**Hand-over after the visit: robot vacuum cleaner that also mops**

The buyer is a brand that sells home appliances only online. Their customers live in flats with hard floors, low rugs and pets. Most of their returns are hair-jammed brushes, tired batteries and units cracked in the post.

What they need:
- 100,000 a year, at 90 euros ex works without the station.
- It turns on the spot in a 390 mm gap between chair legs, and passes under furniture with 110 mm clear. At most 3.6 kg with the tank empty.
- 1.5 hours on a charge at 50 W, on 14.4 V lithium-ion, which their approvals cover.
- At least 3,500 Pa of suction, and at most 70 dB(A).
- At least 0.25 m/s. It crosses 20 mm door sills, the most that barrier-free housing rules allow.
- It finds its way in the dark, stops at stairs, and notices a 5 N knock from ahead or from the side.
- 250 ml of dust and 250 ml of water. No dripping while parked.
- Hair comes off the brushes without tools. The customer changes the battery with a screwdriver.
- It survives an 800 mm fall in its carton.

Their emptying station exists already, and the robot backs into it:
- It gives 24 V, 0.7 A on two contacts, 105 mm apart between centres and 59.5 mm above the floor.
- It sends an infrared beacon.
- It sucks the dust out through a 72 by 11 mm port in the robot's underside, centred 119 mm ahead of the rearmost point.

The maker moulds plastics and assembles small appliances. Its largest press closes with 400 tonnes. Assembly is by hand with electric screwdrivers, and 40 minutes a robot is the limit.

**Design reasoning**

## What the flat, the station and the parcel ask

The robot weighs 3.24 kg, or 32 N, and 35 N with water. About 14 N of it stands on each drive wheel. Three cases size the structure: a wheel climbing a 20 mm sill, the robot pushing against furniture, and a wheel snapping down to its stop when the robot is lifted or its carton falls.

The charge is 50 W × 1.5 h = 75 Wh. Eight 18650 cells of 3.2 Ah, four in series and two in parallel, hold 14.4 V × 6.4 Ah = 92 Wh. Cheaper 2.6 Ah cells would hold 74.9 Wh, a hair too little, with no reserve for ageing.

## What goes where

| Choice | Taken | What loses, and why |
|---|---|---|
| Outline | Round, 350 mm | A square front of the same width turns in 2 × √(175² + 175²) = 495 mm, over 390 |
| Finding the way | Laser scanner in a turret, 97 mm high in all | A camera would save the 19 mm turret, but needs light |
| Main roller | Between the wheels, 6 mm behind the axle line | A roller 60 mm ahead of the axle would lie where battery and blower stand, 36 to 105 mm ahead of it |
| Dust and water | One rear drawer | Two containers need a second latch and front, and more tools, against the 90 euros |
| Chassis and belly | ABS, an estimated 0.58 kg | Die-cast aluminium with the same walls adds 0.58 × (2.7 / 1.05 − 1) = 0.9 kg: 4.1 kg, over 3.6 |
| Wheel motors | Brushed, with Hall encoder | Brushless ones need a three-phase driver each, which the cost aim rules out |

The battery and blower lie side by side in front, with the main board over most of the battery. The drawer fills the rear, over the station's port.

## Getting over the sill

The strip under the bumper has a tip whose underside is 20.4 mm up, so it rides onto the sill. The belly follows with a 42° ramp, the roller guard with 48°, and the mop with a 30° nose.

Each wheel's gear case is also its suspension arm. It swings about its motor, so the motor's lead hardly moves. The arm is 60 mm long and swings 26°, which drops the wheel 26 mm. A spring pulls with about 21 N on a 27 mm lever: 21 × 27 / 60 = 9.5 N at the wheel. That is less than the 14 N load, so the arm rests on its upper stop on flat floor.

To climb, a 34 mm radius wheel needs 14 N × √(34² − 14²) mm = 0.43 N m. With a full tank and nothing on the caster it carries 17.5 N, and needs 0.54 N m.

| Axis | Reduction and speed | Rated / peak torque |
|---|---|---|
| Each wheel | 62:1, 84 rpm | 0.2 / 0.75 N m |
| Main roller | 6.9:1, 1,250 rpm | 0.06 / 0.15 N m |
| Side brush | bought, 35:1, 180 rpm | 0.04 / 0.12 N m |
| Scanner | belt, 330 rpm | 4 / 12 mN m |

The wheel's peak comes from the driver's current limit: (0.94 − 0.05 idle) A × 19 mN m/A × 62 × 0.72 = 0.75 N m. At the last mesh this is 0.75 / 0.0136 = 55 N. On 5.4 mm of face at module 0.8, with a form factor of 0.3, the teeth see about 42 MPa. Acetal yields at about 65 MPa, but damp PA6 at about 45, so this is for short stalls only. How many the PA6 axle gear stands is to be tested before release; if too few, the current limit must come down toward what the sill needs. The wheel overhangs its two 686 bearings, and 14 × 10 / 6 = 23 N falls on the one nearer the wheel's middle. At peak torque the mesh puts 55 / cos 20° × 15.8 / 6 = 154 N on the other, against a static rating of about 440 N.

## Dirt, air and hair

Two rubber blades and two bristle rows sweep 150 mm. The roller floats with its frame, 2 mm down and 4 mm up. A silicone boot joins the frame to the drawer. Its lip and seat are both curved about the frame's pivot, so they stay pressed as the frame moves.

Air then passes sponge, pleated filter, duct and a 4,000 Pa blower. For the noise limit it leaves through 5 mm of foam, over three times the area of the blower's mouth. One side brush reaches about 36 mm past the rim; the cost aim rules out a second.

A screw in the side brush would call for a tool whenever hair winds round it, so its hub snaps over a 4.8 mm knob on the spindle. To come off, the hub's 1 mm lip must stretch from 4.3 to 4.8 mm. At an assumed 25 MPa that takes 25 × 0.25 / (2.15 × 1.5) = 1.9 MPa on 2π × 2.15 × 1 = 13.5 mm², or 26 N; the knob's slope and friction make it about 35 N, which a hand can pull. A rug fringe that the motor winds round the hub's collar, 5.8 mm in radius at its thinnest, pulls with at most 0.12 / 0.0058 = 21 N, which is still less.

## Water that stays in the tank

A wick would go on dripping in the station. A pump draws through a check valve that opens at 2 kPa. A full tank gives only 1,000 × 9.81 × 0.054 = 0.5 kPa. Forked gutters of equal length feed four drip holes over the cloth.

## Knocks, stairs and a hand on the turret

The bumper's posts rest in V-shaped slots, so one leaf spring centres it in both directions; coil springs would need two to push both sides evenly. Its switches are turned 40° outward. They close after 2 mm along their axis: 2 / cos 40° = 2.6 mm from ahead, out of 3.5. A full 2.5 mm side knock gives 2.7 mm along the axis. The bumper's rim stands 78 mm high, level with the top cover; if it ended at the shoulder, 73.5 mm up, an edge could pass over it and meet the shell's rim, which feels nothing. Four infrared sensors watch for stairs. Four props under the deck lead a load on the turret past the scanner to the chassis.

## Pieces and how they are made

At 100,000 a year, nearly every hard plastic piece earns its own injection mould. The largest, the shell, needs at most π × 17.5² cm² × 0.35 t/cm² = 337 t at that assumed pressure, so the press takes one at a time.

| Pieces | Material | Process, and what it asks |
|---|---|---|
| Top cover, shell, bumper, drawer front | PC-ABS | Moulded; slides for grilles and windows |
| Key, windows | PC | Moulded |
| Chassis, bottom cover, battery hatch, drawer, turret cover, key bezel, bumper strip, duct, roller core, plug, cap, frame and guard, mop holder | ABS | Moulded; walls about 2 mm with draft; the chassis opens without slides |
| Gear cases and covers, hoods, hubs | PA6-GF30 | Moulded |
| Gears | Acetal and PA6 in turn | Moulded; unlike materials meet in each mesh |
| Caster fork and rollers | Acetal | Moulded |
| Tyres, drawer seals; side brush | TPE; TPU | Moulded over their inserts |
| Boot, filler plug; roller blades | Silicone; EPDM | Pressed |
| Flaps, lip; foams | EPDM; foam | Die-cut |
| Leaf spring, contacts, cap disc | 301 steel, brass, aluminium | Stamped |
| Axles, roller pinion, caster stem | 303 steel, brass, 304 steel | Turned and milled, hobbed, headed |
| Wheel springs | Spring steel | Coiled |
| Three boards | FR4 | Etched and soldered |

Bought: motors, blower, scanner, battery, pump, check valve, sensors, switches, connectors, speaker, filter, cloth, bristles, bearings, pins, washers, clip and screws.

## Leads and hoses

No lead crosses an endlessly turning joint. Those to the wheel arms and roller frame have slack. The battery meets five spring pins and the drawer eight, so neither has a plug to forget. Two silicone hoses stay inside the drawer. Neighbouring sockets whose swap would damage a part differ in series or poles.

## Building and opening it

1. Wheel modules drop into the chassis; hoods and springs hold them.
2. Caster, sensors, brush motor, blower, duct, leaf spring, scanner and boards follow.
3. The roller module and bottom cover go in from below, then the bumper and its strip.
4. The finished top is lowered on and screwed from below.
5. Side brush, battery, hatch and drawer come last.

The roller guard unlatches by two tabs, and the roller's end cap pulls off with its bearing. The side brush pulls off its spindle. Four screws free the battery hatch.

## Check against the brief

Two changes named below as due before release are not yet in the model: a turret cover that floats on a switch of its own, and a sensor for the mop.

| Target | Verdict |
|---|---|
| 390 mm gap, 110 mm height | Met: 351 mm turning circle, 97 mm; only the side brush's soft arms and bristles reach further |
| 3.6 kg | Met: 3.24 kg |
| 1.5 h at 50 W, 14.4 V | Met by the sum: 92 Wh / 50 W = 1.8 h when new, and 1.5 h until the cells have lost 19%; a run at 50 W is to be timed |
| 3,500 Pa | Blower rated 4,000; to be tested at the floor |
| 70 dB(A) | To be tested; the exhaust screen is not airtight |
| 0.25 m/s | Met: 84 rpm × 2π × 34 mm = 0.30 m/s; at the rated torque on 12 V, (12 − 0.29 A × 10 Ω) / 0.019 / 62 = 7.7 rad/s still gives 0.26 |
| 20 mm sill | To be tested: torque suffices, but the tyre's lugs must hook the edge, and the tip clears by only 0.4 mm |
| Dark, stairs | To be tested; each turret pillar hides about 11° |
| 5 N knock | To be tested on the bumper: spring about 2.7 N, plus the switch; above all at its rim, 49 mm above the lugs, where a knock also tilts it. An edge 78 to 97 mm up passes over the bumper and meets the turret, which feels nothing: missed there. Before release, the turret's cover must float on a switch of its own, which adds a lead and some cost; its guides and spring, and how it still leads a hand's load to the deck, have to be worked out |
| 250 ml each | Met: about 310 ml dust, 320 ml water |
| No dripping | To be tested: the valve holds the tank at rest, but the hose after the pump can still drain, and jolts may open the valve |
| Hair without tools | Met: the main roller's guard unlatches, and the side brush pulls off at about 35 N by the sum above; its hold on rug fringes is to be tested |
| Battery by screwdriver | Met: four screws free the hatch, and the pack has no plug |
| 800 mm fall | To be tested; the carton and its padding are not in the model yet, and the wheels' snap onto their stops has to be worked out first |
| Station | Met in place: contacts 105 mm apart and 59.5 mm up, port 174.5 − 55.5 = 119 mm ahead of the rear, two rear receivers for the beacon. Charging takes 0.8 A × 16.8 V = 13.4 W of the 24 V × 0.7 A = 16.8 W; converter loss and the electronics' own draw are to be measured |
| 400 t press | To be tested: 337 t at an assumed 0.35 t/cm²; above 0.41 the shell no longer fits |
| 40 minutes | To be tested; 107 screws at 5 s take 9 |
| 90 euros | Not costed: parts, moulds and labour are to be priced before release; brushed motors, one drawer, one side brush and arms that double as gear cases serve it |

Charging at 0.8 A takes 6.4 / 0.8 = 8 h plus the taper.

Two points stay open. The mop cannot lift, so it must come off before rugs; the buyer has yet to say whether that will do. The pump must then be kept off too: nothing senses that the mop is gone, and its nozzle would wet the rug. Before release, a magnet in the mop holder and a Hall switch above it in the chassis must see to that.

design.py (build123d, millimetres) builds the pieces and their assembly, and ends with product, the parts list, where each made piece names the folder of its shop programs. Its other words: bodies: what moves as one, the first standing still; joins: how the copies of a body hold; joints: a tree, each at 0 in the pose drawn; stops: copies that meet at the end of a range; couples: gears, screws, belts and cables; followers: pushed along until they touch; rolls: how it runs on the floor; springs: their two ends; cables: drawn only; order: each copy with the way it comes from, and how far; show: about six seconds of the product at work; along: threaded on before the wire is fixed; bends: pressed aside as the other moves; limbs: a latch, tab or flap that bends as part of its piece; yearly: how many are made in a year; spec: the ratings, loads, sizes and flows of such a product; drives: what moves each axis; tools: tool points with their payload. Part 1 of 4:

FILE: design.py
"""Robot vacuum cleaner with laser scanner, side brush and a rear drawer for dust and water. x to its right, y forward, z up."""

from functools import cache
from math import acos, atan2, cos, degrees, hypot, pi, radians, sin, sqrt, tan

from build123d import *


# Moulding and screws
DRAFT = 0.6
WALL = 2.0
SKIN = 2.2  # walls that show
TALL_WALL = 2.5  # at the root of walls that taper on both sides
RIB = 1.2
PLAY = 0.2
SCREW_D, PILOT, CLEAR, BOSS_D = 2.6, 2.0, 2.9, 6.0
SHELL_SCREW_D, SHELL_PILOT, SHELL_CLEAR = 2.9, 2.3, 3.3
SMALL_SCREW_D, SMALL_PILOT, SMALL_CLEAR = 2.2, 1.7, 2.5
SINK_D = 5.2  # countersink
POST_D, POST_CORE, POST_GRIP = 6.6, 3.6, 8
LUG_D, EAR_T = 7.2, 1.5
LEAD_IN = 0.4
CLOCK_PITCH, CLOCK_D = 8, 2  # a pin this far behind its screw aims each switch and sensor

# Heights above the floor
BELLY_Z, FLOOR_Z, ROOF_Z, BAY_Z, DECK_Z, TOP_Z, TURRET_Z = 10, 20, 52, 68.5, 73.5, 78, 97
PAN_TOP, FLOOR_TOP, CEILING_Z = BELLY_Z + WALL, FLOOR_Z + WALL, DECK_Z - WALL

# Rim
BODY_R, BUMPER_R, BAND_R, INNER_R = 174.5, 174, 175.5, 166
SHOULDER_R, SHOULDER_Z = 172.8, 70
FLAT_R = (167, 169.7)
RING_R, RING_Z = (159.8, 163.2), (77, 76)
GAP_X, GAP_Y, GAP_SLANT, GAP_CORNER = 160, (-4, -13.4), 25, 7  # the bumper's end and the rear wall's
SEAM_X = 118
BAND_Y, BAND_Z = 54, 33
SIDE_WINDOW_Y, SIDE_WINDOW_Z = (21, 42), (44, 54)
FRONT_WINDOW_X = 26
FRONT_WINDOW_Z, WINDOW_LAP = (47, 61), 2
MOUTH_X, MOUTH_Z = 106, 62  # the shell is open behind the bumper
VENT_Y, VENT_Z, VENT = (-56, -73, -90), range(30, 61, 5), (14, 3)

# Top cover
COVER_R = 159.5
CREASE_X, CREASE_W, CREASE_DEPTH, CREASE_END_Y = 71, 16, 2, -48
CREASE_STEP = (0.8, 0.7)
FACET_Z = 75.8
FACET_TOP = [(170, 58), (134, 55, 9), (94.5, -57.5, 30), (143, -113.5), (170, -113.5)]
FACET_FLOOR = [(170, 51.5), (137, 48.5, 7), (99, -56, 30), (146, -107), (170, -107)]
COVER_SCREWS = [(s * x, y) for x, y in ((52, 141), (94, 43), (133, -72)) for s in (-1, 1)]
CUP_Z, CUP_D = 66, 11

# Turret and lidar
LIDAR_Y = 16
WELL_R, WELL_CHAMFER = 41.5, 1.5
PLINTH_R, CAP_R, DISC_R, DISC_T = 39.8, 37.5, 33.5, 0.5
PILLAR_W, SIGHT_Z = 7, (81, 90.5)
TURRET_FLANGE_R, TURRET_BORE = 50.5, 35.5
TURRET_SCREWS = [(46 * cos(radians(a)), 46 * sin(radians(a))) for a in (50, 130, 230, 310)]
LIDAR_Z, LIDAR_R, LIDAR_TOP, BELT_Z, BELT_D = 64, 31, 92, 68.5, 1.5
LIDAR_MOTOR_Y, LIDAR_PULLEYS = -43, (28, 4)
LIDAR_EARS = [(-31, -19), (31, -19), (0, 36)]
DECK_PROPS, PROP_D = [(-21, -24), (21, -24), (-12, 54), (39.5, 36.5)], (5.6, 3)

# Key
KEY_Y, KEY_W, KEY_L, BEZEL_W = 108, 24, 44, 2
KEY_PITCH, KEY_FLANGE_T, KEY_ROOM = 29, 1, 0.95  # the switches lie under the key's ends; room under and over its flange
KEY_ROCK, KEY_PIVOT_D, KEY_LAP, KEY_DISH = 1.33, 1.6, 0.8, 1.3
KEY_BOARD, KEY_BOARD_Z, KEY_SCREW_Y = (24, 66), 65.9, 28.5
KEY_SWITCH, KEY_SWITCH_H, KEY_STROKE, KEY_FREE = (6, 6, 3.5), 4.3, 0.25, 0.1  # PTS645: case, height, stroke, play under the key

# Bumper
BUMP, SIDE_FLOAT, SLOT_FLANK = 3.5, 2.5, 30
BUMPER_Z, SKI_Z, LUG_Z, LUG_W = 21.4, FLOOR_Z - PLAY, 29, 12
BUMPER_LUGS = [(x, sqrt(160**2 - x**2)) for x in (-92, -45, 45, 92)]
END_LUG = (160, 8)
SKI_R, SKI_X, SKI_TIP = (156, 167, 170, 175), 112, 1
SKI_NOTCH = (37, 163)
BUMP_PAD, BUMP_PAD_W, BUMP_TURN, BUMP_GAP, BUMP_Z = (72, 150), 10, 40, 1, 34
BUMP_SWITCH, BUMP_PROUD, BUMP_EAR = (12, 7, 8), 3.5, 12.5
LEAF_T, LEAF_W, LEAF_R, LEAF_Y, LEAF_Z, LEAF_SCREW_Y = 0.4, 5, 1.6, 158, 45, 153
LEAF_ROOT, LEAF_ARM, LEAF_ANGLE, LEAF_TAB, LEAF_BACK, LEAF_PRELOAD = 14, 38.7, 7, 9, 11, 13

# Chassis and bottom cover
TOWERS = [(s * x, y) for x, y in ((30, 142), (123, 92), (154, -20), (152, -62), (127.5, -104)) for s in (-1, 1)]
TOWER_Z, TOWER_D, TOWER_BORE = 61, 10.4, 6.8
BAY_X, BAY_Y, BAY_END_Y, RAIL_X = 116, -43, -121, 106
HOUSING_X, HOUSING_Y, MOTOR_HATCH = 102.2, 33, (39, -11)
PAN_R, PAN_STEP_Y, PAN_RAMP = 152, 83, 48
PAN_SCREWS = [(s * x, y) for x, y in ((36, 118), (88, 58), (152, -40), (138, -82)) for s in (-1, 1)]
BATTERY, BATTERY_AT, BATTERY_Z = (74, 69, 37.6), (23.5, 70.2), PAN_TOP + PLAY  # two layers of four 18650 cells
BATTERY_PINS, BATTERY_PIN_BLOCK, BATTERY_PIN_SCREW, BATTERY_PIN_EAR_Z = (43, 44), (15, 7), (55, 44), 59
BATTERY_KEY, BATTERY_KEY_X = (2.4, 2), 18.5  # the groove in the pack's front end, between two cells
HATCH_PITCH, HATCH_EAR = (89, 30), 48
HATCH_SCREWS = [(BATTERY_AT[0] + u * HATCH_PITCH[0] / 2, BATTERY_AT[1] + v * HATCH_PITCH[1] / 2) for u in (-1, 1) for v in (-1, 1)]
CABLE_PEGS, CABLE_PEG_Z = [(37.3, 6), (37.3, 28), (-91, 6), (-98, 6)], 63

# Wheel modules; a gear case has z along its shafts and x from the motor to the output
WHEEL_R, WHEEL_W, TRACK, RIM_R, TREAD, TREAD_LUGS = 34, 17, 230, 29, 2.5, 18
WHEEL_STAGES = [(0.5, 12, 32), (0.5, 15, 41), (0.6, 14, 42), (0.8, 12, 34)]  # module, pinion, wheel
ROLLER_STAGES = [(0.6, 16, 48), (0.8, 14, 32)]
SHIFT, BACKLASH = 0.3, 0.1
WHEEL_SHAFTS, ROLLER_SHAFTS = ([sum(m * (a + b) / 2 for m, a, b in stages[:k]) for k in range(len(stages) + 1)] for stages in (WHEEL_STAGES, ROLLER_STAGES))
ARM, ARM_TILT, ARM_DROP = WHEEL_SHAFTS[-1], 4, 26
PIVOT_Y, PIVOT_Z = ARM * cos(radians(ARM_TILT)), WHEEL_R + ARM * sin(radians(ARM_TILT))
CASE_X, CASE_H = TRACK / 2 + WHEEL_W / 2 + 1, 15
GEAR_Z, GEAR_GAP, PIN_D, PIN_L = (3.2, 13), 0.4, 2, 14
PINION_W, MOTOR_FLAT = 4, 0.5
WHEEL_STEP_Z, ROLLER_STEP_Z = 7.4, 8.4  # between the two planes of teeth
WHEEL_CASE = [(0, 12.8), (ARM, 15.2)]  # circles round which the inside wall runs
WHEEL_LUGS = [(x, s * y) for x, y in ((4, 16), (33, 17.4), (66, 17.4)) for s in (-1, 1)]
WHEEL_MOTOR = (24.4, 31, 6.4, 2, 17, 3)  # 370 size: can, length, boss, shaft, screw spacing, screw
SLEEVE_D, SLEEVE_L, TRUNNION_D = 28.8, 23, 8
THRUST_R, THRUST_RIBS, THRUST_D, THRUST_PLAY = 17.5, (0, -35), 12, 0.1
LEVER, LEVER_W, LEVER_T, LEVER_LEAN, LEVER_HOLE = 27.5, 7, 3, 12, 2.4
LEVER_WEB, LEVER_FILLET, LEVER_FLARE = 19.5, 4, 18  # the lever's foot: height and round of the web behind it, slant of its front
SADDLE_PAD_T, SADDLE_PAD_L = 1.4, 20  # thickens the well's outer wall round the trunnion
AXLE_D, COLLAR_D, AXLE_FLAT, COLLAR_FLAT, AXLE_TIP_Z = 6, 8, 2.2, 2.5, -16.2
AXLE_BEARING, AXLE_BEARING_Z = (6, 13, 5, 8.2), (-2, -8)  # 686: bore, outside, width, inner ring
WHEEL_Z, HUB_END_Z = TRACK / 2 - CASE_X, -16
WELL_X, WELL_Y = (104.5, 142.5), (BAY_Y + TALL_WALL, 76)
HOOD_Z, ARCH_X, HOOD_SCREWS = 60.5, CASE_X + 3, [(133, 81.2), (147.6, -2), (97, -31)]
SPRING_X, SPRING_POST_Y, SPRING_POST_D, SPRING_POST_Z = CASE_X + CASE_H - LEVER_T / 2, -28, 5, 67
SPRING_D, SPRING_WIRE, SPRING_COILS, SPRING_FREE = 7, 0.9, 54, 60.5
DROP_PEG_R, DROP_PEG = 24.7, (3, 7)
DROP_X, DROP_SCREW_Y, DROP_STROKE = 131, 38, 2
FENCE, FENCE_Z = ((143.6, 67), (139.6, 75.4)), 68

# Caster and rear roller
CASTER_Y, TRAIL, CASTOR_R, CASTOR_W, CASTOR_PIN = 129, 7, 10, 12, (3, 18)
FORK_R, FORK_Z, SOCKET_R, SOCKET_Z, SOCKET_TOP = 19.5, (19, 27, 30), 20.5, 31, 43
PIN_BARB, PIN_FINGER, PIN_SLIT = 0.5, (2, 8.5), 1.2
STEM_D, STEM_HEAD, STEM_GROOVE, STEM_TOP = 5, (8, 1.5), (3.2, 0.7), 45.5
REAR_ROLLER = (0, -152, CASTOR_R + 0.4)

# Roller module
ROLLER_Y, ROLLER_R, ROLLER_X, CHAMBER_R, CHAMBER_X = -6, 19, 79.5, 21, 82
CORE_R, CORE_BORE, FLANGE_R, SQUARE, VEE = 10.5, 17.8, 15, 5.5, 3.5
STRIP_Z, STRIP_T, STRIP_X, CHANNEL_Z = 10.3, 2, 75, 13.2
FRAME_Z, FRAME_PIVOT_Y, FRAME_ARM_X, FRAME_ARM_W, FRAME_PIN_D, FLOAT = 15, 42, 71, 6, 4, (-2.7, 4.5)
THROAT_X, THROAT_Z, THROAT_Y = 40, (19, 33), -36
GUARD_Z, GUARD_HOOK_X, GUARD_HOOK_Z, HOOK_W, HOOK_T, BARB = 2, 56, 21, 8, 1.4, 0.6
HOOK_FOOT, GUARD_BARB_Z, MOTOR_RISE, IDLE_SHIELD_D = 10, GUARD_HOOK_Z + 0.65, 60, 22
GUARD_CATCH_Z, PINCH_Y, PINCH_Z, PINCH_BARB = GUARD_HOOK_Z + 0.05, 30, (5, 28), 0.8  # the rear latches: from the roller's axis, tab and bend
ROLLER_CASE = list(zip(ROLLER_SHAFTS, (12.5, 15.8, 14.2)))
ROLLER_LUGS = [(x, s * y) for x, y in ((6, 16.8), (32, 17.9)) for s in (-1, 1)]
ROLLER_EARS = [(ROLLER_Y - 13, 41), (ROLLER_Y + 27.5, 18)]  # y, z
ROLLER_MOTOR = (27.7, 38, 10, 2.3, 16, 2.5)  # 385 size
DRIVE_BEARING, IDLE_BEARING, IDLE_CAP_W = (12, 21, 5, 14.9), (4, 9, 4, 5.6), 13  # 6801, 684

# Side brush
BRUSH_AT, BRUSH_ANGLE, BRUSH_R, STEM_R = (102, 97), 27, 71, 42
STEM_W, TUFT_W, TUFT_CROWN = 5, (3, 10.4), 1.2
BRUSH_ARMS, BRUSH_Z, BRUSH_HUB_D, BRUSH_HEX = 3, 6, 24, 7
TUFT_LAND_R = 59  # where the bristles meet the floor
BRUSH_MOTOR_X, BRUSH_EARS, BRUSH_EAR_Z = -19, [(-28, 17), (-13, -18)], 28

# Air
FAN_AT, FAN_R, FAN_Z, FAN_INLET = (-54, 69), 31, (24, 50), 26
FAN_RING = (44, 32, 3)
OUTLET_X, OUTLET_Y, EXHAUST_T = -34, (8, 31), 5
PLENUM_X, PLENUM_Y, PLENUM_CORNER = (-116, -88), (76.8, 118), 10
DUCT_X, DUCT_Y, DUCT_SCREWS = (-83, -37), (-42.5, 86), [(-27, 92), (-88.5, 24)]
OUTLET_Z, GASKET_T = (55, 65), 3

# Drawer
CONTACT_X, CONTACT, LATCH_X = 52.5, (20, 7, 0.5), 21
CONTACT_Z, CONTACT_TAB = 59.5, 6
BOX_X, BOX_Y, BOX_Z, BOX_CORNER = BAY_X - 0.4, (-44, -134.5), (PAN_TOP, 66), 17
BOX_FLOOR, LID_TOP = BOX_Z[0] + WALL, BOX_Z[1] + WALL
DIVIDER_X, DIVIDER_Y, DIVIDER_T = 78, -96, 3.5
WELD_RIDGE, WELD_INSET = 0.4, 0.7
BOOT_SEAT_R, BOOT_SEAT_X, BOOT_SEAT_Z, BOOT_PRESS = 86.1, 51, (36.3, 49), 0.5
PORT, INLET_FLAP, EMPTYING_FLAP, INLET_Z, EMPTY_Y = (72, 11), (80, 18, 0.5), (80, 18, 2), 29.5, -55.5
FLAP_PRESS = 0.8
TRAY_Z, FILTER_AT, FILTER, SPONGE_T = 52, (20, -72), (92, 36, 10), 3
SEAL_W, SEAL_BAND, SEAL_TIP, SEAL_SQUEEZE, SEAL_LAND = 2.8, 1.2, 0.55, 0.35, 0.3
LID_RIM, LID_GRIP_X, TRAY_TAB_X = 2.5, -95, -60
FILL_AT, FILL_D, FILL_TAB = (-70, -115), 14, 14
LATCH_ROOT_Y, LATCH_HOOK_Y, LATCH_Z, LATCH_SWING = -145, -166.5, (40, 44), 5.5
LATCH_HINGE = (15, 1.4)  # length and thickness
FINGER_X, FINGER_Z, LATCH_STOPS = 11, (50, 63), [(-13.5, -160), (13.5, -160)]
FASCIA_SCREWS = [(-44, -156), (44, -156), (103, -62)]
REAR_SENSORS, REAR_EYE = [(-32, -162), (32, -162)], (6, 7)
VALVE_AT, PUMP_AT, PUMP_SCREW, NOZZLE_AT = (55, 18), (100, -110), (86.5, -110), (100, -80)
PADS_X, PADS, POGO_SCREW = 92, (14, 8), (80, -36)
MOP_R, MOP_Y, MOP_T, MOP_NOTCH = 168, -66, 4, (12, -136)
MOP_FREE, MOP_RAMP, MOP_RAMP_X, MOP_RAMP_Z = 5, 30, (44, 149), 9
DRIP_X, DRIP_D, GUTTER_W, GUTTER_PITCH = 27, 1.5, 2.4, 10
MOP_HOOK, MOP_PEGS, MOP_PEG_D = (24, -146), [(-62, -72), (62, -72)], 4
MOP_HOOK_W, MOP_BARB, MOP_BARB_Z, MOP_BARB_SLOPE = 14, 0.8, 19, tan(radians(35))

# Boards and sensors
BOARD_T, BOARD_Z = 1.6, 55.5
MAIN_BOARD = [(-20, 58), (84, 58), (84, 116), (62, 134), (-62, 134), (-84, 116), (-84, 98), (-20, 98)]
MAIN_SCREWS = [(-12, 63), (56, 63), (62, 114), (-62, 114)]
WING_SCREWS, WING_Z, WING_BOARD = [(126, -51), (140, -51)], 46, [(121, -96), (140, -96), (145, -88), (145, -46.5), (121, -46.5)]
SENSOR, SENSOR_EAR = (20, 8, 12), 15
CLIFFS = [((-24, 156), 0), ((24, 156), 180), ((-151.5, 32), 90), ((151.5, 32), 90)]  # place, direction of the ear
CLIFF_Z, CLIFF_EAR_Z = FLOOR_Z, 30.5
WALL_SENSOR, DOCK_SENSORS, EYE_Z, DOCK_Z = (151.5, 31), [(-13, 153), (13, 153)], 45, 50
DOCK_EAR = 9
SOCKETS = {"lidar": (-2, 63, 0), "computer": (10, 63, 0), "drawer": (25.2, 63, 0), "battery": (43, 64, 0), "roller": (66, 63, 0),  # on the main board: x, y, turn
           "right wheel": (79.5, 70, 90), "right drop": (79.5, 82, 90), "side brush": (79.5, 90, 90), "right cliff": (79.5, 100, 90), "wall": (79.5, 110, 90),
           "right bump": (55, 129, 0), "front right cliff": (44, 129, 0), "key": (32, 129, 0), "right dock": (19.5, 129, 0),
           "left dock": (-19.5, 129, 0), "front left cliff": (-44, 129, 0), "left bump": (-55, 129, 0), "left cliff": (-79.5, 110, 90),
           "left wheel": (-68, 102.5, 0), "left drop": (-56, 102.5, 0), "speaker": (-48, 102.5, 0), "fan": (-36.5, 102.5, 0)}
PLUGS = {"battery": ("XH", 5), "fan": ("XH", 4), **dict.fromkeys(("roller", "side brush", "speaker"), ("XH", 2)),  # JST series, poles
         "drawer": ("PH", 8), "lidar": ("PH", 5), "computer": ("PH", 4), **dict.fromkeys(("key", "left wheel", "right wheel"), ("PH", 6)),
         **{name: ("PH", 3) for name in SOCKETS if name.endswith(("cliff", "dock", "wall"))}, **{name: ("PH", 2) for name in SOCKETS if name.endswith(("drop", "bump"))}}
PLUG_PITCH = {"PH": 2, "XH": 2.5}
SOCKET_H, WING_SOCKET, KEY_SOCKET = 6, (133, -58), (8.5, 18.5)

CUT = Mode.SUBTRACT
SIDES = (-1, 1)
ORIGIN = (0, 0)
ALONG_X, REARWARD = Plane.YZ, Plane.XZ  # sketches in (y, z) and (x, z)


# Features that many pieces share


def outline(points):
    """A closed sketch through the points; a third number rounds that corner."""
    with BuildSketch() as sketch:
        Polygon(*[point[:2] for point in points], align=None)
        for point in points:
            if len(point) == 3 and point[2]:
                fillet(sketch.vertices().sort_by_distance((point[0], point[1], 0))[0], point[2])
    return sketch.sketch


def disc(at, d):
    with BuildSketch() as sketch:
        with Locations(at):
            Circle(d / 2)
    return sketch.sketch


def stadium(a, b, d):
    """A slot of width d whose end centres are a and b."""
    with BuildSketch() as sketch:
        with Locations(((a[0] + b[0]) / 2, (a[1] + b[1]) / 2)):
            SlotCenterToCenter(hypot(b[0] - a[0], b[1] - a[1]), d, rotation=degrees(atan2(b[1] - a[1], b[0] - a[0])))
    return sketch.sketch


def wrapped(circles, more=0):
    """The sketch that a taut band makes round circles (x, radius) on the x axis."""
    circles = [(x, r + more) for x, r in circles]
    touch = []
    for (x0, r0), (x1, r1) in zip(circles, circles[1:]):
        turn = acos((r0 - r1) / (x1 - x0))
        touch += [(x0 + r0 * cos(turn), r0 * sin(turn)), (x1 + r1 * cos(turn), r1 * sin(turn))]
    with BuildSketch() as sketch:
        with BuildLine():
            for s in SIDES:
                side = [(x, s * y) for x, y in touch]
                for a, b in zip(side[::2], side[1::2]):
                    Line(a, b)
                for a, b, (_, r) in zip(side[1::2], side[2::2], circles[1:]):
                    RadiusArc(a, b, s * r)
            for (x, y), tip in ((touch[0], circles[0][0] - circles[0][1]), (touch[-1], sum(circles[-1]))):
                ThreePointArc((x, y), (tip, 0), (x, -y))
        make_face()
    return sketch.sketch


def prism(sketch, start, end, lean=DRAFT, on=Plane.XY):
    """The sketch extruded from start to end; its sides lean in by lean degrees, or flare if that is negative."""
    way = on.z_dir * (1 if end > start else -1)
    with BuildPart() as part:
        extrude(on.offset(start) * sketch, amount=abs(end - start), dir=way)
        if lean:
            ends = part.faces().filter_by(on)
            draft([face for face in part.faces() if face not in ends], Plane(on.offset(start).origin, z_dir=way), lean)
    return part.part.solid()


def slab(u0, u1, v0, v1, start, end, lean=DRAFT, r=0, on=Plane.XY):
    return prism(outline([(u0, v0, r), (u1, v0, r), (u1, v1, r), (u0, v1, r)]), start, end, lean, on)


def block(at, size, start, end, lean=DRAFT, r=0, on=Plane.XY):
    return slab(at[0] - size[0] / 2, at[0] + size[0] / 2, at[1] - size[1] / 2, at[1] + size[1] / 2, start, end, lean, r, on)


def turned(profile, at=ORIGIN, on=Plane.XY):
    """A profile of (radius, height) revolved about the plane's normal through at."""
    with BuildPart() as part:
        revolve(Plane.XZ * outline(profile).face(), axis=Axis.Z)
    return part.part.solid().moved(on.location * Location(at))


def peg(at, d, start, end, lean=DRAFT, on=Plane.XY):
    tip = d / 2 - abs(end - start) * tan(radians(lean))
    return turned([(0, start), (d / 2, start), (tip, end), (0, end)], at, on)


def bore(at, d, start, end, on=Plane.XY):
    return peg(at, d, start, end, 0, on)


def led_bore(at, d, mouth, floor, chamfer=LEAD_IN):
    """A bore with a lead-in at its mouth."""
    return turned([(0, mouth), (d / 2 + chamfer, mouth), (d / 2, mouth + (chamfer if floor > mouth else -chamfer)), (d / 2, floor), (0, floor)], at)


def clock_pin(at, z):
    r = CLOCK_D / 2
    return turned([(0, z), (r, z), (r, z + EAR_T - 0.3), (r - 0.3, z + EAR_T), (0, z + EAR_T)], at)


def clock_post(at, foot, top):
    return peg(at, CLOCK_D + 1.4, top, foot, -DRAFT) + clock_pin(at, top)


def sunk_hole(at, face, far):
    """A countersunk clearance hole from the face to the far side."""
    cone = (SINK_D - CLEAR) / 2 * (1 if far > face else -1)
    return turned([(0, face), (SINK_D / 2, face), (CLEAR / 2, face + cone), (CLEAR / 2, far), (0, far)], at)


def saddle(at, d, open_to, start, end):
    """A round-bottomed notch along x through a wall, open toward the height open_to."""
    y, z = at
    flare = abs(open_to - z) * tan(radians(DRAFT))
    with BuildSketch() as sketch:
        with BuildLine():
            ThreePointArc((y - d / 2, z), (y, z + (d / 2 if open_to < z else -d / 2)), (y + d / 2, z))
            Polyline((y + d / 2, z), (y + d / 2 + flare, open_to), (y - d / 2 - flare, open_to), (y - d / 2, z))
        make_face()
    return prism(sketch.sketch, start, end, 0, ALONG_X)


def flatted(d, flat):
    """A round section with one flat, at that distance from the axis on the +x side."""
    with BuildSketch() as sketch:
        Circle(d / 2)
        with Locations((flat + d / 2, 0)):
            Rectangle(d, d, mode=CUT)
    return sketch.sketch


def flatted_bore(d, flat, mouth, far, chamfer=0.3):
    """A bore of that section, with a lead-in at its mouth."""
    return [prism(flatted(d, flat), mouth, far, 0), prism(flatted(d + 2 * chamfer, flat + chamfer), mouth, mouth + (chamfer if far > mouth else -chamfer) * 1.2, 45)]


def hexagon(across_flats):
    with BuildSketch() as sketch:
        RegularPolygon(across_flats / 2, 6, major_radius=False)
    return sketch.sketch


def polar(r, angle, at=ORIGIN):
    return at[0] + r * cos(radians(angle)), at[1] + r * sin(radians(angle))


def beside(at, offset):
    return at[0] + offset[0], at[1] + offset[1]


def both(*solids):
    """The solids and their mirror images on the robot's other side."""
    return [*solids, *[solid.mirror(Plane.YZ) for solid in solids]]


def sided(points):
    return [(s * x, y) for s in SIDES for x, y in points]


def teeth(module, count, shift):
    """A 20 degree involute gear section with a tooth on +x."""
    pitch, pressure = module * count / 2, radians(20)
    base, tip, root = pitch * cos(pressure), pitch + module * (1 + shift), pitch - module * (1.25 - shift)
    involute = lambda r: tan(acos(base / r)) - acos(base / r)
    half = lambda r: degrees((pi / 2 + 2 * shift * tan(pressure)) / count - BACKLASH / 4 / pitch + involute(pitch) - involute(r))
    foot = max(base, root)
    flank = [(r, half(r)) for r in (foot, (foot + tip) / 2, tip)]
    with BuildSketch() as sketch:
        with BuildLine():
            for k in range(count):
                a = 360 * k / count
                for s in SIDES:
                    ThreePointArc(*[polar(r, a + s * h) for r, h in flank])
                    if root < foot:
                        Line(polar(root, a + s * half(foot)), polar(foot, a + s * half(foot)))
                Line(polar(tip, a - half(tip)), polar(tip, a + half(tip)))
                Line(polar(root, a + half(foot)), polar(root, a + 360 / count - half(foot)))
        make_face()
    return sketch.sketch


# The skin


def rear_r(z):
    return BODY_R + (SHOULDER_R - BODY_R) * (z - FLOOR_TOP) / (SHOULDER_Z - FLOOR_TOP)


def bumper_r(z):
    return BUMPER_R + (SHOULDER_R - BUMPER_R) * (z - BUMPER_Z) / (SHOULDER_Z - BUMPER_Z)


def gap_point(x, y):
    """The point at x on the slanted line that starts at y beside the top cover."""
    return x, y - (abs(x) - GAP_X) * tan(radians(GAP_SLANT))


def rear_plan(start, end, inset=0):
    """All that lies behind the bumper's end gaps, with the rear wall's round corners."""
    y = GAP_Y[1] - inset / cos(radians(GAP_SLANT))
    right = [gap_point(150, y), (*gap_point(173 - inset, y), GAP_CORNER - inset), (171 - inset, -36), (190, -60), (190, -190)]
    return prism(outline(right + [(-x, *rest) for x, *rest in reversed(right)]), start, end, 1.5)


@cache
def sculpted(radius):
    """The top cover's outer body: a raised middle band between two fading creases, and a sunken facet on each side."""
    with BuildSketch() as ramp:
        with BuildLine():
            heel, toe = (CREASE_X + CREASE_STEP[0], TOP_Z - CREASE_STEP[1]), (CREASE_X + CREASE_W, TOP_Z - CREASE_DEPTH)
            TangentArc(toe, heel, tangent=(-1, 0))
            Polyline(heel, (CREASE_X, TOP_Z), (CREASE_X, TOP_Z + 2), (BODY_R, TOP_Z + 2), (BODY_R, toe[1]), toe)
        make_face()
    fall = outline([(CREASE_END_Y, TOP_Z), (BODY_R, toe[1] + 0.1), (BODY_R, TOP_Z + 1), (CREASE_END_Y, TOP_Z + 1)])
    flank = prism(ramp.sketch, -BODY_R, BODY_R, 0, REARWARD) & prism(fall, 0, BODY_R, 0, ALONG_X)
    with BuildPart() as facet:
        loft([Plane.XY.offset(FACET_Z) * outline(FACET_FLOOR), Plane.XY.offset(TOP_Z + 0.4) * outline(FACET_TOP)], ruled=True)
    with BuildPart() as part:
        add(peg(ORIGIN, 2 * radius, DECK_Z, TOP_Z, 2))
        add(both(flank), mode=CUT)
        add(both(facet.part), mode=CUT)
    return part.part


def cover_room():
    return sculpted(COVER_R - WALL).moved(Location((0, 0, -SKIN)))


def pill(inset, y=0):
    """The key's outline, inset from the bezel's rim."""
    reach = (KEY_L - KEY_W) / 2
    return stadium((0, y - reach), (0, y + reach), KEY_W - 2 * inset)


def make_top_cover():
    under = TOP_Z - SKIN
    with BuildPart() as part:
        add(sculpted(COVER_R))
        add(cover_room(), mode=CUT)
        # ribs that stand on the deck
        add(both(block((60, -20), (RIB, 230), under + 0.5, DECK_Z), block((20, -95), (RIB, 100), under + 0.5, DECK_Z)))
        add([peg(at, BOSS_D + 0.4, FACET_Z - 0.5 if at[1] < 0 else under + 0.3, CUP_Z + WALL) for at in COVER_SCREWS])
        add([bore(at, PILOT, CUP_Z + WALL, FACET_Z - 1.2) for at in COVER_SCREWS], mode=CUT)
        add(turned([(0, DECK_Z), (WELL_R, DECK_Z), (WELL_R, TOP_Z - 1), (WELL_R + WELL_CHAMFER, TOP_Z), (0, TOP_Z)], (0, LIDAR_Y)), mode=CUT)
        add(prism(pill(-PLAY, KEY_Y), DECK_Z, TOP_Z, 0), mode=CUT)
    return part.part


@cache
def shell_rooms():
    """The hollow under the shell, its mouth behind the bumper, the drawer's opening, and the notches that hold the bumper's end lugs down."""
    low = FLOOR_TOP - 1
    front = turned([(0, low), (INNER_R - SKIN, low), (163.2, 66.4), (161.3, 67.9), (161.2, CEILING_Z), (0, CEILING_Z)])
    rear = turned([(155, low), (rear_r(low) - SKIN, low), (SHOULDER_R - SKIN, 69.2), (168.7, CEILING_Z), (164.4, CEILING_Z), (163.2, 73.8), (161.8, 74), (160.8, CEILING_Z), (155, CEILING_Z)])
    return [front, rear & rear_plan(low, TOP_Z, SKIN), slab(-MOUTH_X, MOUTH_X, 100, 180, MOUTH_Z, low, -DRAFT), slab(-SEAM_X, SEAM_X, -185, -100, BAY_Z, low, -DRAFT),
            *both(block(beside(END_LUG, (4, -BUMP / 2)), (10, LUG_W + BUMP + 1), LUG_Z + PLAY, low, -DRAFT))]


def shell_cups():
    return [peg(at, CUP_D, CUP_Z, DECK_Z - 1, -DRAFT) for at in COVER_SCREWS]


def make_upper_shell():
    crest = (RING_R[1], RING_Z[1])
    front = turned([(0, FLOOR_TOP), (INNER_R, FLOOR_TOP), (165.4, 67.5), (163.4, 69), crest, (RING_R[0] + 0.1, RING_Z[0]), (RING_R[0], DECK_Z), (0, DECK_Z)])
    rear = turned([(162, FLOOR_TOP), (BODY_R, FLOOR_TOP), (SHOULDER_R, SHOULDER_Z, 1.5), (FLAT_R[1], DECK_Z, 1), (FLAT_R[0], DECK_Z), (166.9, 72.9), (165.9, 72.9), (165.7, 75.2, 1.5), crest, (162, 75.5)])
    notch = outline([gap_point(158, GAP_Y[0]), gap_point(165, GAP_Y[0]), gap_point(165, GAP_Y[1] - 0.5), gap_point(158, GAP_Y[1] - 0.5)])
    key_bosses = [(0, KEY_Y + s * KEY_SCREW_Y) for s in SIDES]
    turret_bosses = [beside(at, (0, LIDAR_Y)) for at in TURRET_SCREWS]
    with BuildPart() as part:
        add(front)
        add(rear & rear_plan(FLOOR_TOP, TOP_Z))
        for room in shell_rooms():
            add(room, mode=CUT)
        add(both(prism(notch, DECK_Z + 0.5, TOP_Z, -DRAFT)), mode=CUT)
        # ribs over the drawer, the latch's catch and the screw bosses
        add([slab(x - RIB / 2, x + RIB / 2, -115 if abs(x) > 80 else -135, -48, CEILING_Z, BAY_Z) for x in (-100, -60, -20, 20, 60, 100)])
        add([slab(-108, 108, y - RIB / 2, y + RIB / 2, CEILING_Z, BAY_Z + 0.5) for y in (-52, -82, -112)])
        add(slab(-14, 14, LATCH_HOOK_Y - 1.8, LATCH_HOOK_Y - 0.05, CEILING_Z + 0.5, BAY_Z))
        add([peg(at, TOWER_BORE - 0.4, TOWER_Z, CEILING_Z + 0.5, -DRAFT) for at in TOWERS] + shell_cups())
        add([bore(at, TOWER_BORE - 0.2, CEILING_Z, TOP_Z) & shell_rooms()[1] for at in TOWERS if hypot(*at) > RING_R[0]])
        add([peg(at, BOSS_D, CEILING_Z, CUP_Z + 0.5) for at in turret_bosses])
        add([peg(at, BOSS_D, CEILING_Z, KEY_BOARD_Z + BOARD_T) for at in key_bosses])
        add(peg((0, LIDAR_Y), 2 * (PLINTH_R - WALL - PLAY), DECK_Z, RING_Z[0], 2))
        # hollow props take a load on the turret past the scanner to the chassis; a rib over the duct bounds the exhaust channel
        add([peg(at, PROP_D[0], ROOF_Z + 0.1, CEILING_Z, -DRAFT) for at in DECK_PROPS])
        add([peg(at, PROP_D[1], ROOF_Z + 0.1, CEILING_Z) for at in DECK_PROPS], mode=CUT)
        add(slab(DUCT_X[0] + 2, DUCT_X[0] + 2 + RIB, DUCT_Y[0], DUCT_Y[1] - 2, CEILING_Z, BAY_Z + 0.1))
        add([bore(at, SHELL_PILOT, TOWER_Z, CEILING_Z) for at in TOWERS], mode=CUT)
        add([peg(at, BOSS_D + 0.8, CUP_Z + WALL, DECK_Z, -DRAFT) for at in COVER_SCREWS], mode=CUT)
        add([bore(at, CLEAR, CUP_Z, CUP_Z + WALL) for at in COVER_SCREWS] + [bore(at, PILOT, CUP_Z, DECK_Z) for at in turret_bosses], mode=CUT)
        add([bore(at, SMALL_PILOT, CUP_Z, DECK_Z) for at in key_bosses], mode=CUT)
        add([peg((0, LIDAR_Y), 2 * TURRET_BORE, CEILING_Z, TOP_Z, -DRAFT), prism(pill(5, KEY_Y), CEILING_Z, DECK_Z, 0)], mode=CUT)
        # exhaust grilles and the wall sensor's opening
        add(both(*[prism(stadium((y - (VENT[0] - VENT[1]) / 2, z), (y + (VENT[0] - VENT[1]) / 2, z), VENT[1]), 135, 180, 0, ALONG_X) for y in VENT_Y for z in VENT_Z]), mode=CUT)
        add(slab(*SIDE_WINDOW_Y, *SIDE_WINDOW_Z, 156, 170, 0, 1, ALONG_X), mode=CUT)
    return part.part


def turret_room():
    return turned([(0, DECK_Z), (PLINTH_R - WALL + 0.1, DECK_Z), (PLINTH_R - WALL, 78.6), (CAP_R - 1.8, 80.2), (CAP_R - 2.2, 93.4), (DISC_R - 0.5, 94.6), (0, 94.6)])


def make_turret_cover():
    flange = DECK_Z + WALL
    seat = TURRET_Z - DISC_T
    with BuildPart() as part:
        add(turned([(0, DECK_Z), (TURRET_FLANGE_R, DECK_Z), (TURRET_FLANGE_R, flange), (PLINTH_R + 0.1, flange), (PLINTH_R, 80, 0.8), (CAP_R + 0.3, SIGHT_Z[0]),
                    (CAP_R, 94.4, 1), (DISC_R + 0.6, TURRET_Z), (DISC_R + 0.1, TURRET_Z), (DISC_R + 0.1, seat), (0, seat)]))
        add(turret_room(), mode=CUT)
        # four windows for the laser, between four pillars
        add([block((u * (PILLAR_W + 45) / 2, v * (PILLAR_W + 45) / 2), (45, 45), *SIGHT_Z, 0) for u in SIDES for v in SIDES], mode=CUT)
        add([sunk_hole(at, flange, DECK_Z) for at in TURRET_SCREWS], mode=CUT)
    return part.part


def make_cap_disc():
    with BuildPart() as part:
        with BuildSketch():
            Circle(DISC_R)
        extrude(amount=DISC_T)
    return part.part


KEY_PIVOT_Z, KEY_PIVOT_X = DECK_Z + KEY_PIVOT_D / 2, (8.2, 12.2)
KEY_FLANGE_Z = (DECK_Z + KEY_ROOM, DECK_Z + KEY_ROOM + KEY_FLANGE_T)
KEY_REBATE_Z = KEY_FLANGE_Z[1] + KEY_ROOM
KEY_STEM_Z = KEY_BOARD_Z + BOARD_T + KEY_SWITCH_H + KEY_FREE


def bezel_rebate():
    """Room for the key's flange to rock, and the notches for its pivots."""
    reach = KEY_PIVOT_X[1] + PLAY
    return prism(pill(BEZEL_W - KEY_LAP - PLAY), DECK_Z, KEY_REBATE_Z, 0) + saddle((0, KEY_PIVOT_Z), KEY_PIVOT_D + 0.1, DECK_Z, -reach, reach)


def make_key_bezel():
    with BuildPart() as part:
        add(prism(pill(0), DECK_Z, TOP_Z + 0.3))
        add(prism(pill(BEZEL_W), KEY_REBATE_Z, TOP_Z + 0.3, -DRAFT), mode=CUT)
        fillet(part.faces().sort_by(Axis.Z)[-1].edges(), 0.7)
        add(prism(pill(-1.5), DECK_Z, TOP_Z - SKIN, 0))
        add(bezel_rebate(), mode=CUT)
    return part.part


def make_key():
    """A rocker: it stands on the deck on two pivots across its middle, so that each end works its own switch alone. The switch is its stop: the flange has room to rock twice as far."""
    top, reach, half = TOP_Z - PLAY, (KEY_L - KEY_W) / 2, KEY_W / 2 - BEZEL_W - 0.8
    dish_r = (half**2 + KEY_DISH**2) / (2 * KEY_DISH)
    with BuildPart() as dish:
        with BuildSketch(Plane.XY.offset(top + dish_r - KEY_DISH)):
            SlotCenterToCenter(2 * reach, 2 * dish_r, rotation=90)
            split(bisect_by=Plane.YZ)
        revolve(axis=Axis((0, 0, top + dish_r - KEY_DISH), (0, 1, 0)))
    with BuildPart() as part:
        add([prism(pill(BEZEL_W + PLAY), KEY_FLANGE_Z[1], top), prism(pill(BEZEL_W - KEY_LAP), *KEY_FLANGE_Z, 0)])
        add(dish.part, mode=CUT)
        add(prism(pill(BEZEL_W + 2), KEY_FLANGE_Z[0], KEY_FLANGE_Z[1] - PLAY, 10), mode=CUT)
        # stems and pivots
        add([peg((0, s * KEY_PITCH / 2), 2.2, KEY_FLANGE_Z[1], KEY_STEM_Z, 8) for s in SIDES])
        add(both(bore((0, KEY_PIVOT_Z), KEY_PIVOT_D, *KEY_PIVOT_X, ALONG_X)))
    return part.part


def bumper_cone(inset):
    """The round body that the bumper's face lies on, less the inset."""
    return turned([(0, BUMPER_Z), (BUMPER_R - inset, BUMPER_Z), (SHOULDER_R - inset, SHOULDER_Z), (0, SHOULDER_Z)])


def bumper_rooms():
    """The hollow, which runs out straight at the bumper's ends, and the one behind the band."""
    side = [(BUMPER_R - SKIN, BUMPER_Z), (bumper_r(69.2) - SKIN, 69.2), (168.7, CEILING_Z)]
    front = turned([(0, BUMPER_Z), *side, (0, CEILING_Z)]) & slab(-180, 180, 0, 180, FLOOR_Z, TOP_Z, 0)
    room = front + prism(outline(side + [(-x, z) for x, z in reversed(side)]), 0, 40, -DRAFT, REARWARD)
    band = turned([(165, BUMPER_Z), (BAND_R - SKIN - 0.1, BUMPER_Z), (BAND_R - SKIN - 0.3, BAND_Z - 3.5), (170, BAND_Z), (165, BAND_Z)])
    return [room, band & slab(-180, 180, BAND_Y + 3, 180, BUMPER_Z, BAND_Z)]


def bumper_lug(x, y, post_end):
    """A shelf from the front wall, with two runners on the chassis and a guide post at x, y."""
    with BuildPart() as part:
        add(slab(x - LUG_W / 2, x + LUG_W / 2, y - 3.5, 180, LUG_Z, LUG_Z - WALL, r=1))
        add([block((x + s * (LUG_W / 2 - 0.9), y + 13.5), (1.4, 32), LUG_Z - 1, FLOOR_TOP) for s in SIDES])
        add(bumper_cone(0.2), mode=Mode.INTERSECT)
        add(peg((x, y), BOSS_D, post_end, LUG_Z - 1, -DRAFT))
    return part.part


def behind_pad(back, across=0):
    """The point that far behind the right switch's pad, along the switch's slanted axis."""
    return polar(across, -BUMP_TURN, polar(-back, 90 - BUMP_TURN, BUMP_PAD))


def bumper_pad():
    """A shelf whose edge faces the switch, so that a push from ahead or from the side presses it."""
    (x0, _), (x1, y1) = (behind_pad(0, s * BUMP_PAD_W / 2) for s in SIDES)
    shelf = block((BUMP_PAD[0], BUMP_Z + BUMP_SWITCH[1] / 2), (x1 - x0, 2), -y1, -170, -DRAFT, on=REARWARD)
    edge = prism(outline([behind_pad(*at) for at in ((0, -20), (0, 20), (-30, 20), (-30, -20))]), BUMP_Z, LEAF_Z, 0)
    return shelf & edge & bumper_cone(1)


def make_bumper():
    end = [gap_point(150, GAP_Y[0] - 0.2), gap_point(185, GAP_Y[0] - 0.2), (185, 185)]
    with BuildPart() as part:
        # its rim stands as high as the top cover, so that no edge passes over it onto the shell
        add(turned([(FLAT_R[0], BUMPER_Z), (BUMPER_R, BUMPER_Z), (SHOULDER_R, SHOULDER_Z, 1.5), (FLAT_R[1], DECK_Z, 1), (FLAT_R[1] - 0.5, TOP_Z, 0.7), (FLAT_R[0] + 0.2, TOP_Z, 0.7), (FLAT_R[0], DECK_Z)]))
        add(prism(outline(end + [(-x, y) for x, y in reversed(end)]), BUMPER_Z, TOP_Z + 1), mode=Mode.INTERSECT)
        add(turned([(170, BUMPER_Z), (BAND_R, BUMPER_Z), (BAND_R - PLAY, BAND_Z - 2, 1.5), (172.5, BAND_Z + 1), (170, BAND_Z + 1)]) & slab(-180, 180, BAND_Y, 180, BUMPER_Z, BAND_Z + 2))
        for room in bumper_rooms():
            add(room, mode=CUT)
        # four lugs in front, one at each end, and the pads that work the switches
        add([bumper_lug(x, y, SKI_Z) for x, y in BUMPER_LUGS] + both(bumper_lug(-END_LUG[1], END_LUG[0], FLOOR_Z + PLAY).rotate(Axis.Z, -90)))
        add(both(bumper_pad()))
        add([bore(at, PILOT, SKI_Z, LUG_Z) for at in BUMPER_LUGS + sided([END_LUG])], mode=CUT)
        add(slab(-FRONT_WINDOW_X, FRONT_WINDOW_X, *FRONT_WINDOW_Z, -150, -180, 0, 3, REARWARD), mode=CUT)
        add(both(slab(*SIDE_WINDOW_Y, *SIDE_WINDOW_Z, 160, 180, 0, 2, ALONG_X)), mode=CUT)
    return part.part


def make_front_window():
    x, (low, high), fit, lap = FRONT_WINDOW_X, FRONT_WINDOW_Z, 0.1, WINDOW_LAP
    with BuildPart() as part:
        add(slab(fit - x, x - fit, low + fit, high - fit, -150, -180, 0, 3, REARWARD) & bumper_cone(0))
        add(slab(-x - lap, x + lap, low - lap, high + lap, -150, -180, 0, 4, REARWARD) & bumper_cone(SKIN))
        add(bumper_cone(SKIN + 1), mode=CUT)
        add(slab(lap - x, x - lap, low + lap, high - lap, -150, -180, 0, 2, REARWARD) & bumper_cone(SKIN - 0.2), mode=CUT)
    return part.part


SIDE_WINDOW_MID = sum(SIDE_WINDOW_Z) / 2


def make_side_window():
    """The same either way up, so that it serves both sides."""
    half, fit = (SIDE_WINDOW_Z[1] - SIDE_WINDOW_Z[0]) / 2, 0.05
    with BuildPart() as part:
        add(slab(SIDE_WINDOW_Y[0] + fit, SIDE_WINDOW_Y[1] - fit, fit - half, half - fit, 160, 180, 0, 2, ALONG_X))
        Cylinder(bumper_r(SIDE_WINDOW_MID), 4 * half, mode=Mode.INTERSECT)
        Cylinder(bumper_r(SIDE_WINDOW_MID) - WALL, 4 * half, mode=CUT)
    return part.part


def ski_room():
    return turned([(0, SKI_Z), (SKI_R[2] - PLAY, SKI_Z), (SKI_R[2], BUMPER_Z), (0, BUMPER_Z)])


def make_bumper_strip():
    """Keeps the bumper on the chassis; its tip stands above a 20 mm sill and rides up on it, and the front cliff sensors look through its notch"""
    (inner, heel, _, tip), under = SKI_R, SKI_Z - SKIN
    with BuildPart() as part:
        add(turned([(inner, under), (heel, under), (tip, BUMPER_Z - SKI_TIP), (tip, BUMPER_Z), (inner, BUMPER_Z)]))
        add(slab(-SKI_X, SKI_X, 0, 180, BUMPER_Z, under), mode=Mode.INTERSECT)
        add([ski_room(), slab(-SKI_NOTCH[0], SKI_NOTCH[0], 140, SKI_NOTCH[1], under, SKI_Z, 0, 3), *[sunk_hole(at, under, SKI_Z) for at in BUMPER_LUGS]], mode=CUT)
    return part.part


def make_leaf_spring():
    """A strip on edge with two arms bent forward, hung from a tab; they push with 2.1 N, and 2.7 N where the switches trip. The origin is on its rear face, under the tab."""
    top = -LEAF_R - 1
    turn = radians(LEAF_ANGLE)
    with BuildSketch() as plan:
        with BuildLine():
            rear = [(LEAF_ROOT + r * sin(turn), LEAF_R + LEAF_T - r * cos(turn)) for r in (LEAF_R + LEAF_T, LEAF_R)]
            tips = [polar(LEAF_ARM, LEAF_ANGLE, at) for at in rear]
            Line((0, 0), (LEAF_ROOT, 0))
            TangentArc((LEAF_ROOT, 0), rear[0], tangent=(1, 0))
            Polyline(rear[0], tips[0], tips[1], rear[1])
            TangentArc((LEAF_ROOT, LEAF_T), rear[1], tangent=(1, 0))
            Line((LEAF_ROOT, LEAF_T), (0, LEAF_T))
            mirror(about=Plane.YZ)
        make_face()
    reach = LEAF_SCREW_Y - LEAF_Y - 4
    tab = outline([(0, top), (LEAF_T, top), (LEAF_T, LEAF_T, LEAF_R + LEAF_T), (reach, LEAF_T), (reach, 0), (0, 0, LEAF_R)])
    with BuildPart() as part:
        add(prism(plan.sketch, top - LEAF_W, top, 0))
        add(prism(tab, -LEAF_TAB / 2, LEAF_TAB / 2, 0, ALONG_X))
        add(bore((0, LEAF_SCREW_Y - LEAF_Y), CLEAR, -1, 1), mode=CUT)
    return part.part


# Chassis, bottom cover and battery hatch

CLIFF_SCREWS = [polar(SENSOR_EAR, way, at) for at, way in CLIFFS]
LIDAR_SCREWS = [beside(at, (0, LIDAR_Y)) for at in LIDAR_EARS]
BRUSH_SCREWS = [beside(at, BRUSH_AT) for at in BRUSH_EARS]
DOCK_SCREWS = [(x, y - DOCK_EAR) for x, y in DOCK_SENSORS]
WALL_SENSOR_SCREW = polar(SENSOR_EAR, -90, WALL_SENSOR)
BUMP_BACK = BUMP_GAP + BUMP_PROUD  # from the pad to the switch's face
BUMP_SCREWS = sided([behind_pad(BUMP_BACK + BUMP_EAR)])
PADS_Z = BOX_Z[1] - PADS[1]
# hollow posts that stand on the floor, and plain bosses: place and top
POSTS = [*[(at, ROOF_Z) for at in sided(HOOD_SCREWS[:2]) + DUCT_SCREWS[:1]], *[(at, BOARD_Z) for at in MAIN_SCREWS[2:]], *[(at, WING_Z) for at in sided(WING_SCREWS)],
         *[(at, BUMP_Z) for at in BUMP_SCREWS], *[(at, DOCK_Z) for at in DOCK_SCREWS], (WALL_SENSOR_SCREW, EYE_Z), ((0, LEAF_SCREW_Y), LEAF_Z)]
FLOOR_BOSSES = [*[(at, CLIFF_EAR_Z) for at in CLIFF_SCREWS], *[(at, BRUSH_EAR_Z) for at in BRUSH_SCREWS]]
ROOF_BOSSES = [*[(at, LIDAR_Z) for at in LIDAR_SCREWS], *[(at, BOARD_Z) for at in MAIN_SCREWS[:2]], (POGO_SCREW, PADS_Z), (BATTERY_PIN_SCREW, BATTERY_PIN_EAR_Z)]
HANGING_BOSSES = sided(HOOD_SCREWS[2:]) + DUCT_SCREWS[1:]
CLOCK_POSTS = [*[(at, BUMP_Z) for at in sided([behind_pad(BUMP_BACK + BUMP_EAR + CLOCK_PITCH)])], *[(beside(at, (0, -CLOCK_PITCH)), DOCK_Z) for at in DOCK_SCREWS], (beside(WALL_SENSOR_SCREW, (0, -CLOCK_PITCH)), EYE_Z)]


def cliff_window(at, way, start, end, lean, more=0):
    size = (SENSOR[0] + 2 * (PLAY + more), SENSOR[1] + 2 * (PLAY + more))
    return block(at, size[::-1] if way == 90 else size, start, end, lean, 1 + more)

def bumper_slot(at):
    """A guide post rests in the point of this V: it can give way to the rear and to each side, and the spring centres it again."""
    play = 0.15
    side = [(SIDE_FLOAT, -play - SIDE_FLOAT * tan(radians(SLOT_FLANK))), (SIDE_FLOAT / 2, play - BUMP)]
    with BuildSketch() as sketch:
        add(outline([beside(at, point) for point in [*[(-x, y) for x, y in side], *reversed(side), (0, -play)]]))
        offset(amount=BOSS_D / 2 + PLAY)
    return prism(sketch.sketch, FLOOR_Z, FLOOR_TOP, 0)


def plenum_plan(more=0):
    (left, right), (rear, front), corner = PLENUM_X, PLENUM_Y, PLENUM_CORNER + 0.6 * more
    return outline([(right + more, rear - more), (right + more, front + more), (left - more + corner, front + more), (left - more, front + more - corner), (left - more, rear - more)])


def plenum():
    """The tub in which the blower's jet spreads under the exhaust foam. Two of its walls rise to the deck: they part the exhaust
    from the bumper and the boards, and turn it rearward along the left wheel's hood to the grille."""
    (left, right), (rear, front), top = PLENUM_X, PLENUM_Y, CEILING_Z - PLAY
    snout = FAN_AT[1] + OUTLET_Y[1] + PLAY
    screen = outline([(right, snout), (right + TALL_WALL, snout), (right + TALL_WALL, front + TALL_WALL), (left, front + TALL_WALL), (left, front), (right, front)])
    under_shell = turned([(0, FLOOR_TOP), (163.4, FLOOR_TOP), (162.9, 66), (161, 67.6), (160.9, top), (0, top)])
    with BuildPart() as part:
        add([prism(plenum_plan(TALL_WALL), FLOOR_TOP, FAN_Z[1]), prism(screen, FLOOR_TOP, top) & under_shell])
        add([prism(plenum_plan(), FLOOR_TOP, FAN_Z[1], -DRAFT), slab(right - 0.5, right + 5, rear, snout, FLOOR_TOP + 1.8, FAN_Z[1], -DRAFT)], mode=CUT)
        add([block(at, size, FAN_Z[1], FLOOR_TOP, -DRAFT) for at, size in (((left + 2, 84), (7, RIB)), ((left + 2, 101), (7, RIB)), ((right - 8, front - 2), (RIB, 7)))])
    return part.part


@cache
def chassis_rooms():
    """What opens downward: roller housing, battery pocket with the rib that keys the pack, caster socket, screw towers and the posts' cores."""
    under = ROOF_Z - WALL
    battery_key = block(beside(BATTERY_AT, (BATTERY_KEY_X, BATTERY[1] / 2 + 0.4)), (BATTERY_KEY[0] - 0.5, 2 * BATTERY_KEY[1]), under, PAN_TOP + 1)
    return [slab(-HOUSING_X, HOUSING_X, BAY_Y - 10, HOUSING_Y, FLOOR_Z, under),
            block(BATTERY_AT, (BATTERY[0] + 1.2, BATTERY[1] + 1.2), PAN_TOP, under, r=1) - battery_key,
            peg((0, CASTER_Y), 2 * SOCKET_R, FLOOR_Z, SOCKET_Z, 1),
            *[peg(at, TOWER_BORE, TOWER_Z - WALL, FLOOR_Z, -DRAFT) for at in TOWERS],
            *[peg(at, POST_CORE, top - POST_GRIP, FLOOR_Z, -DRAFT) for at, top in POSTS]]
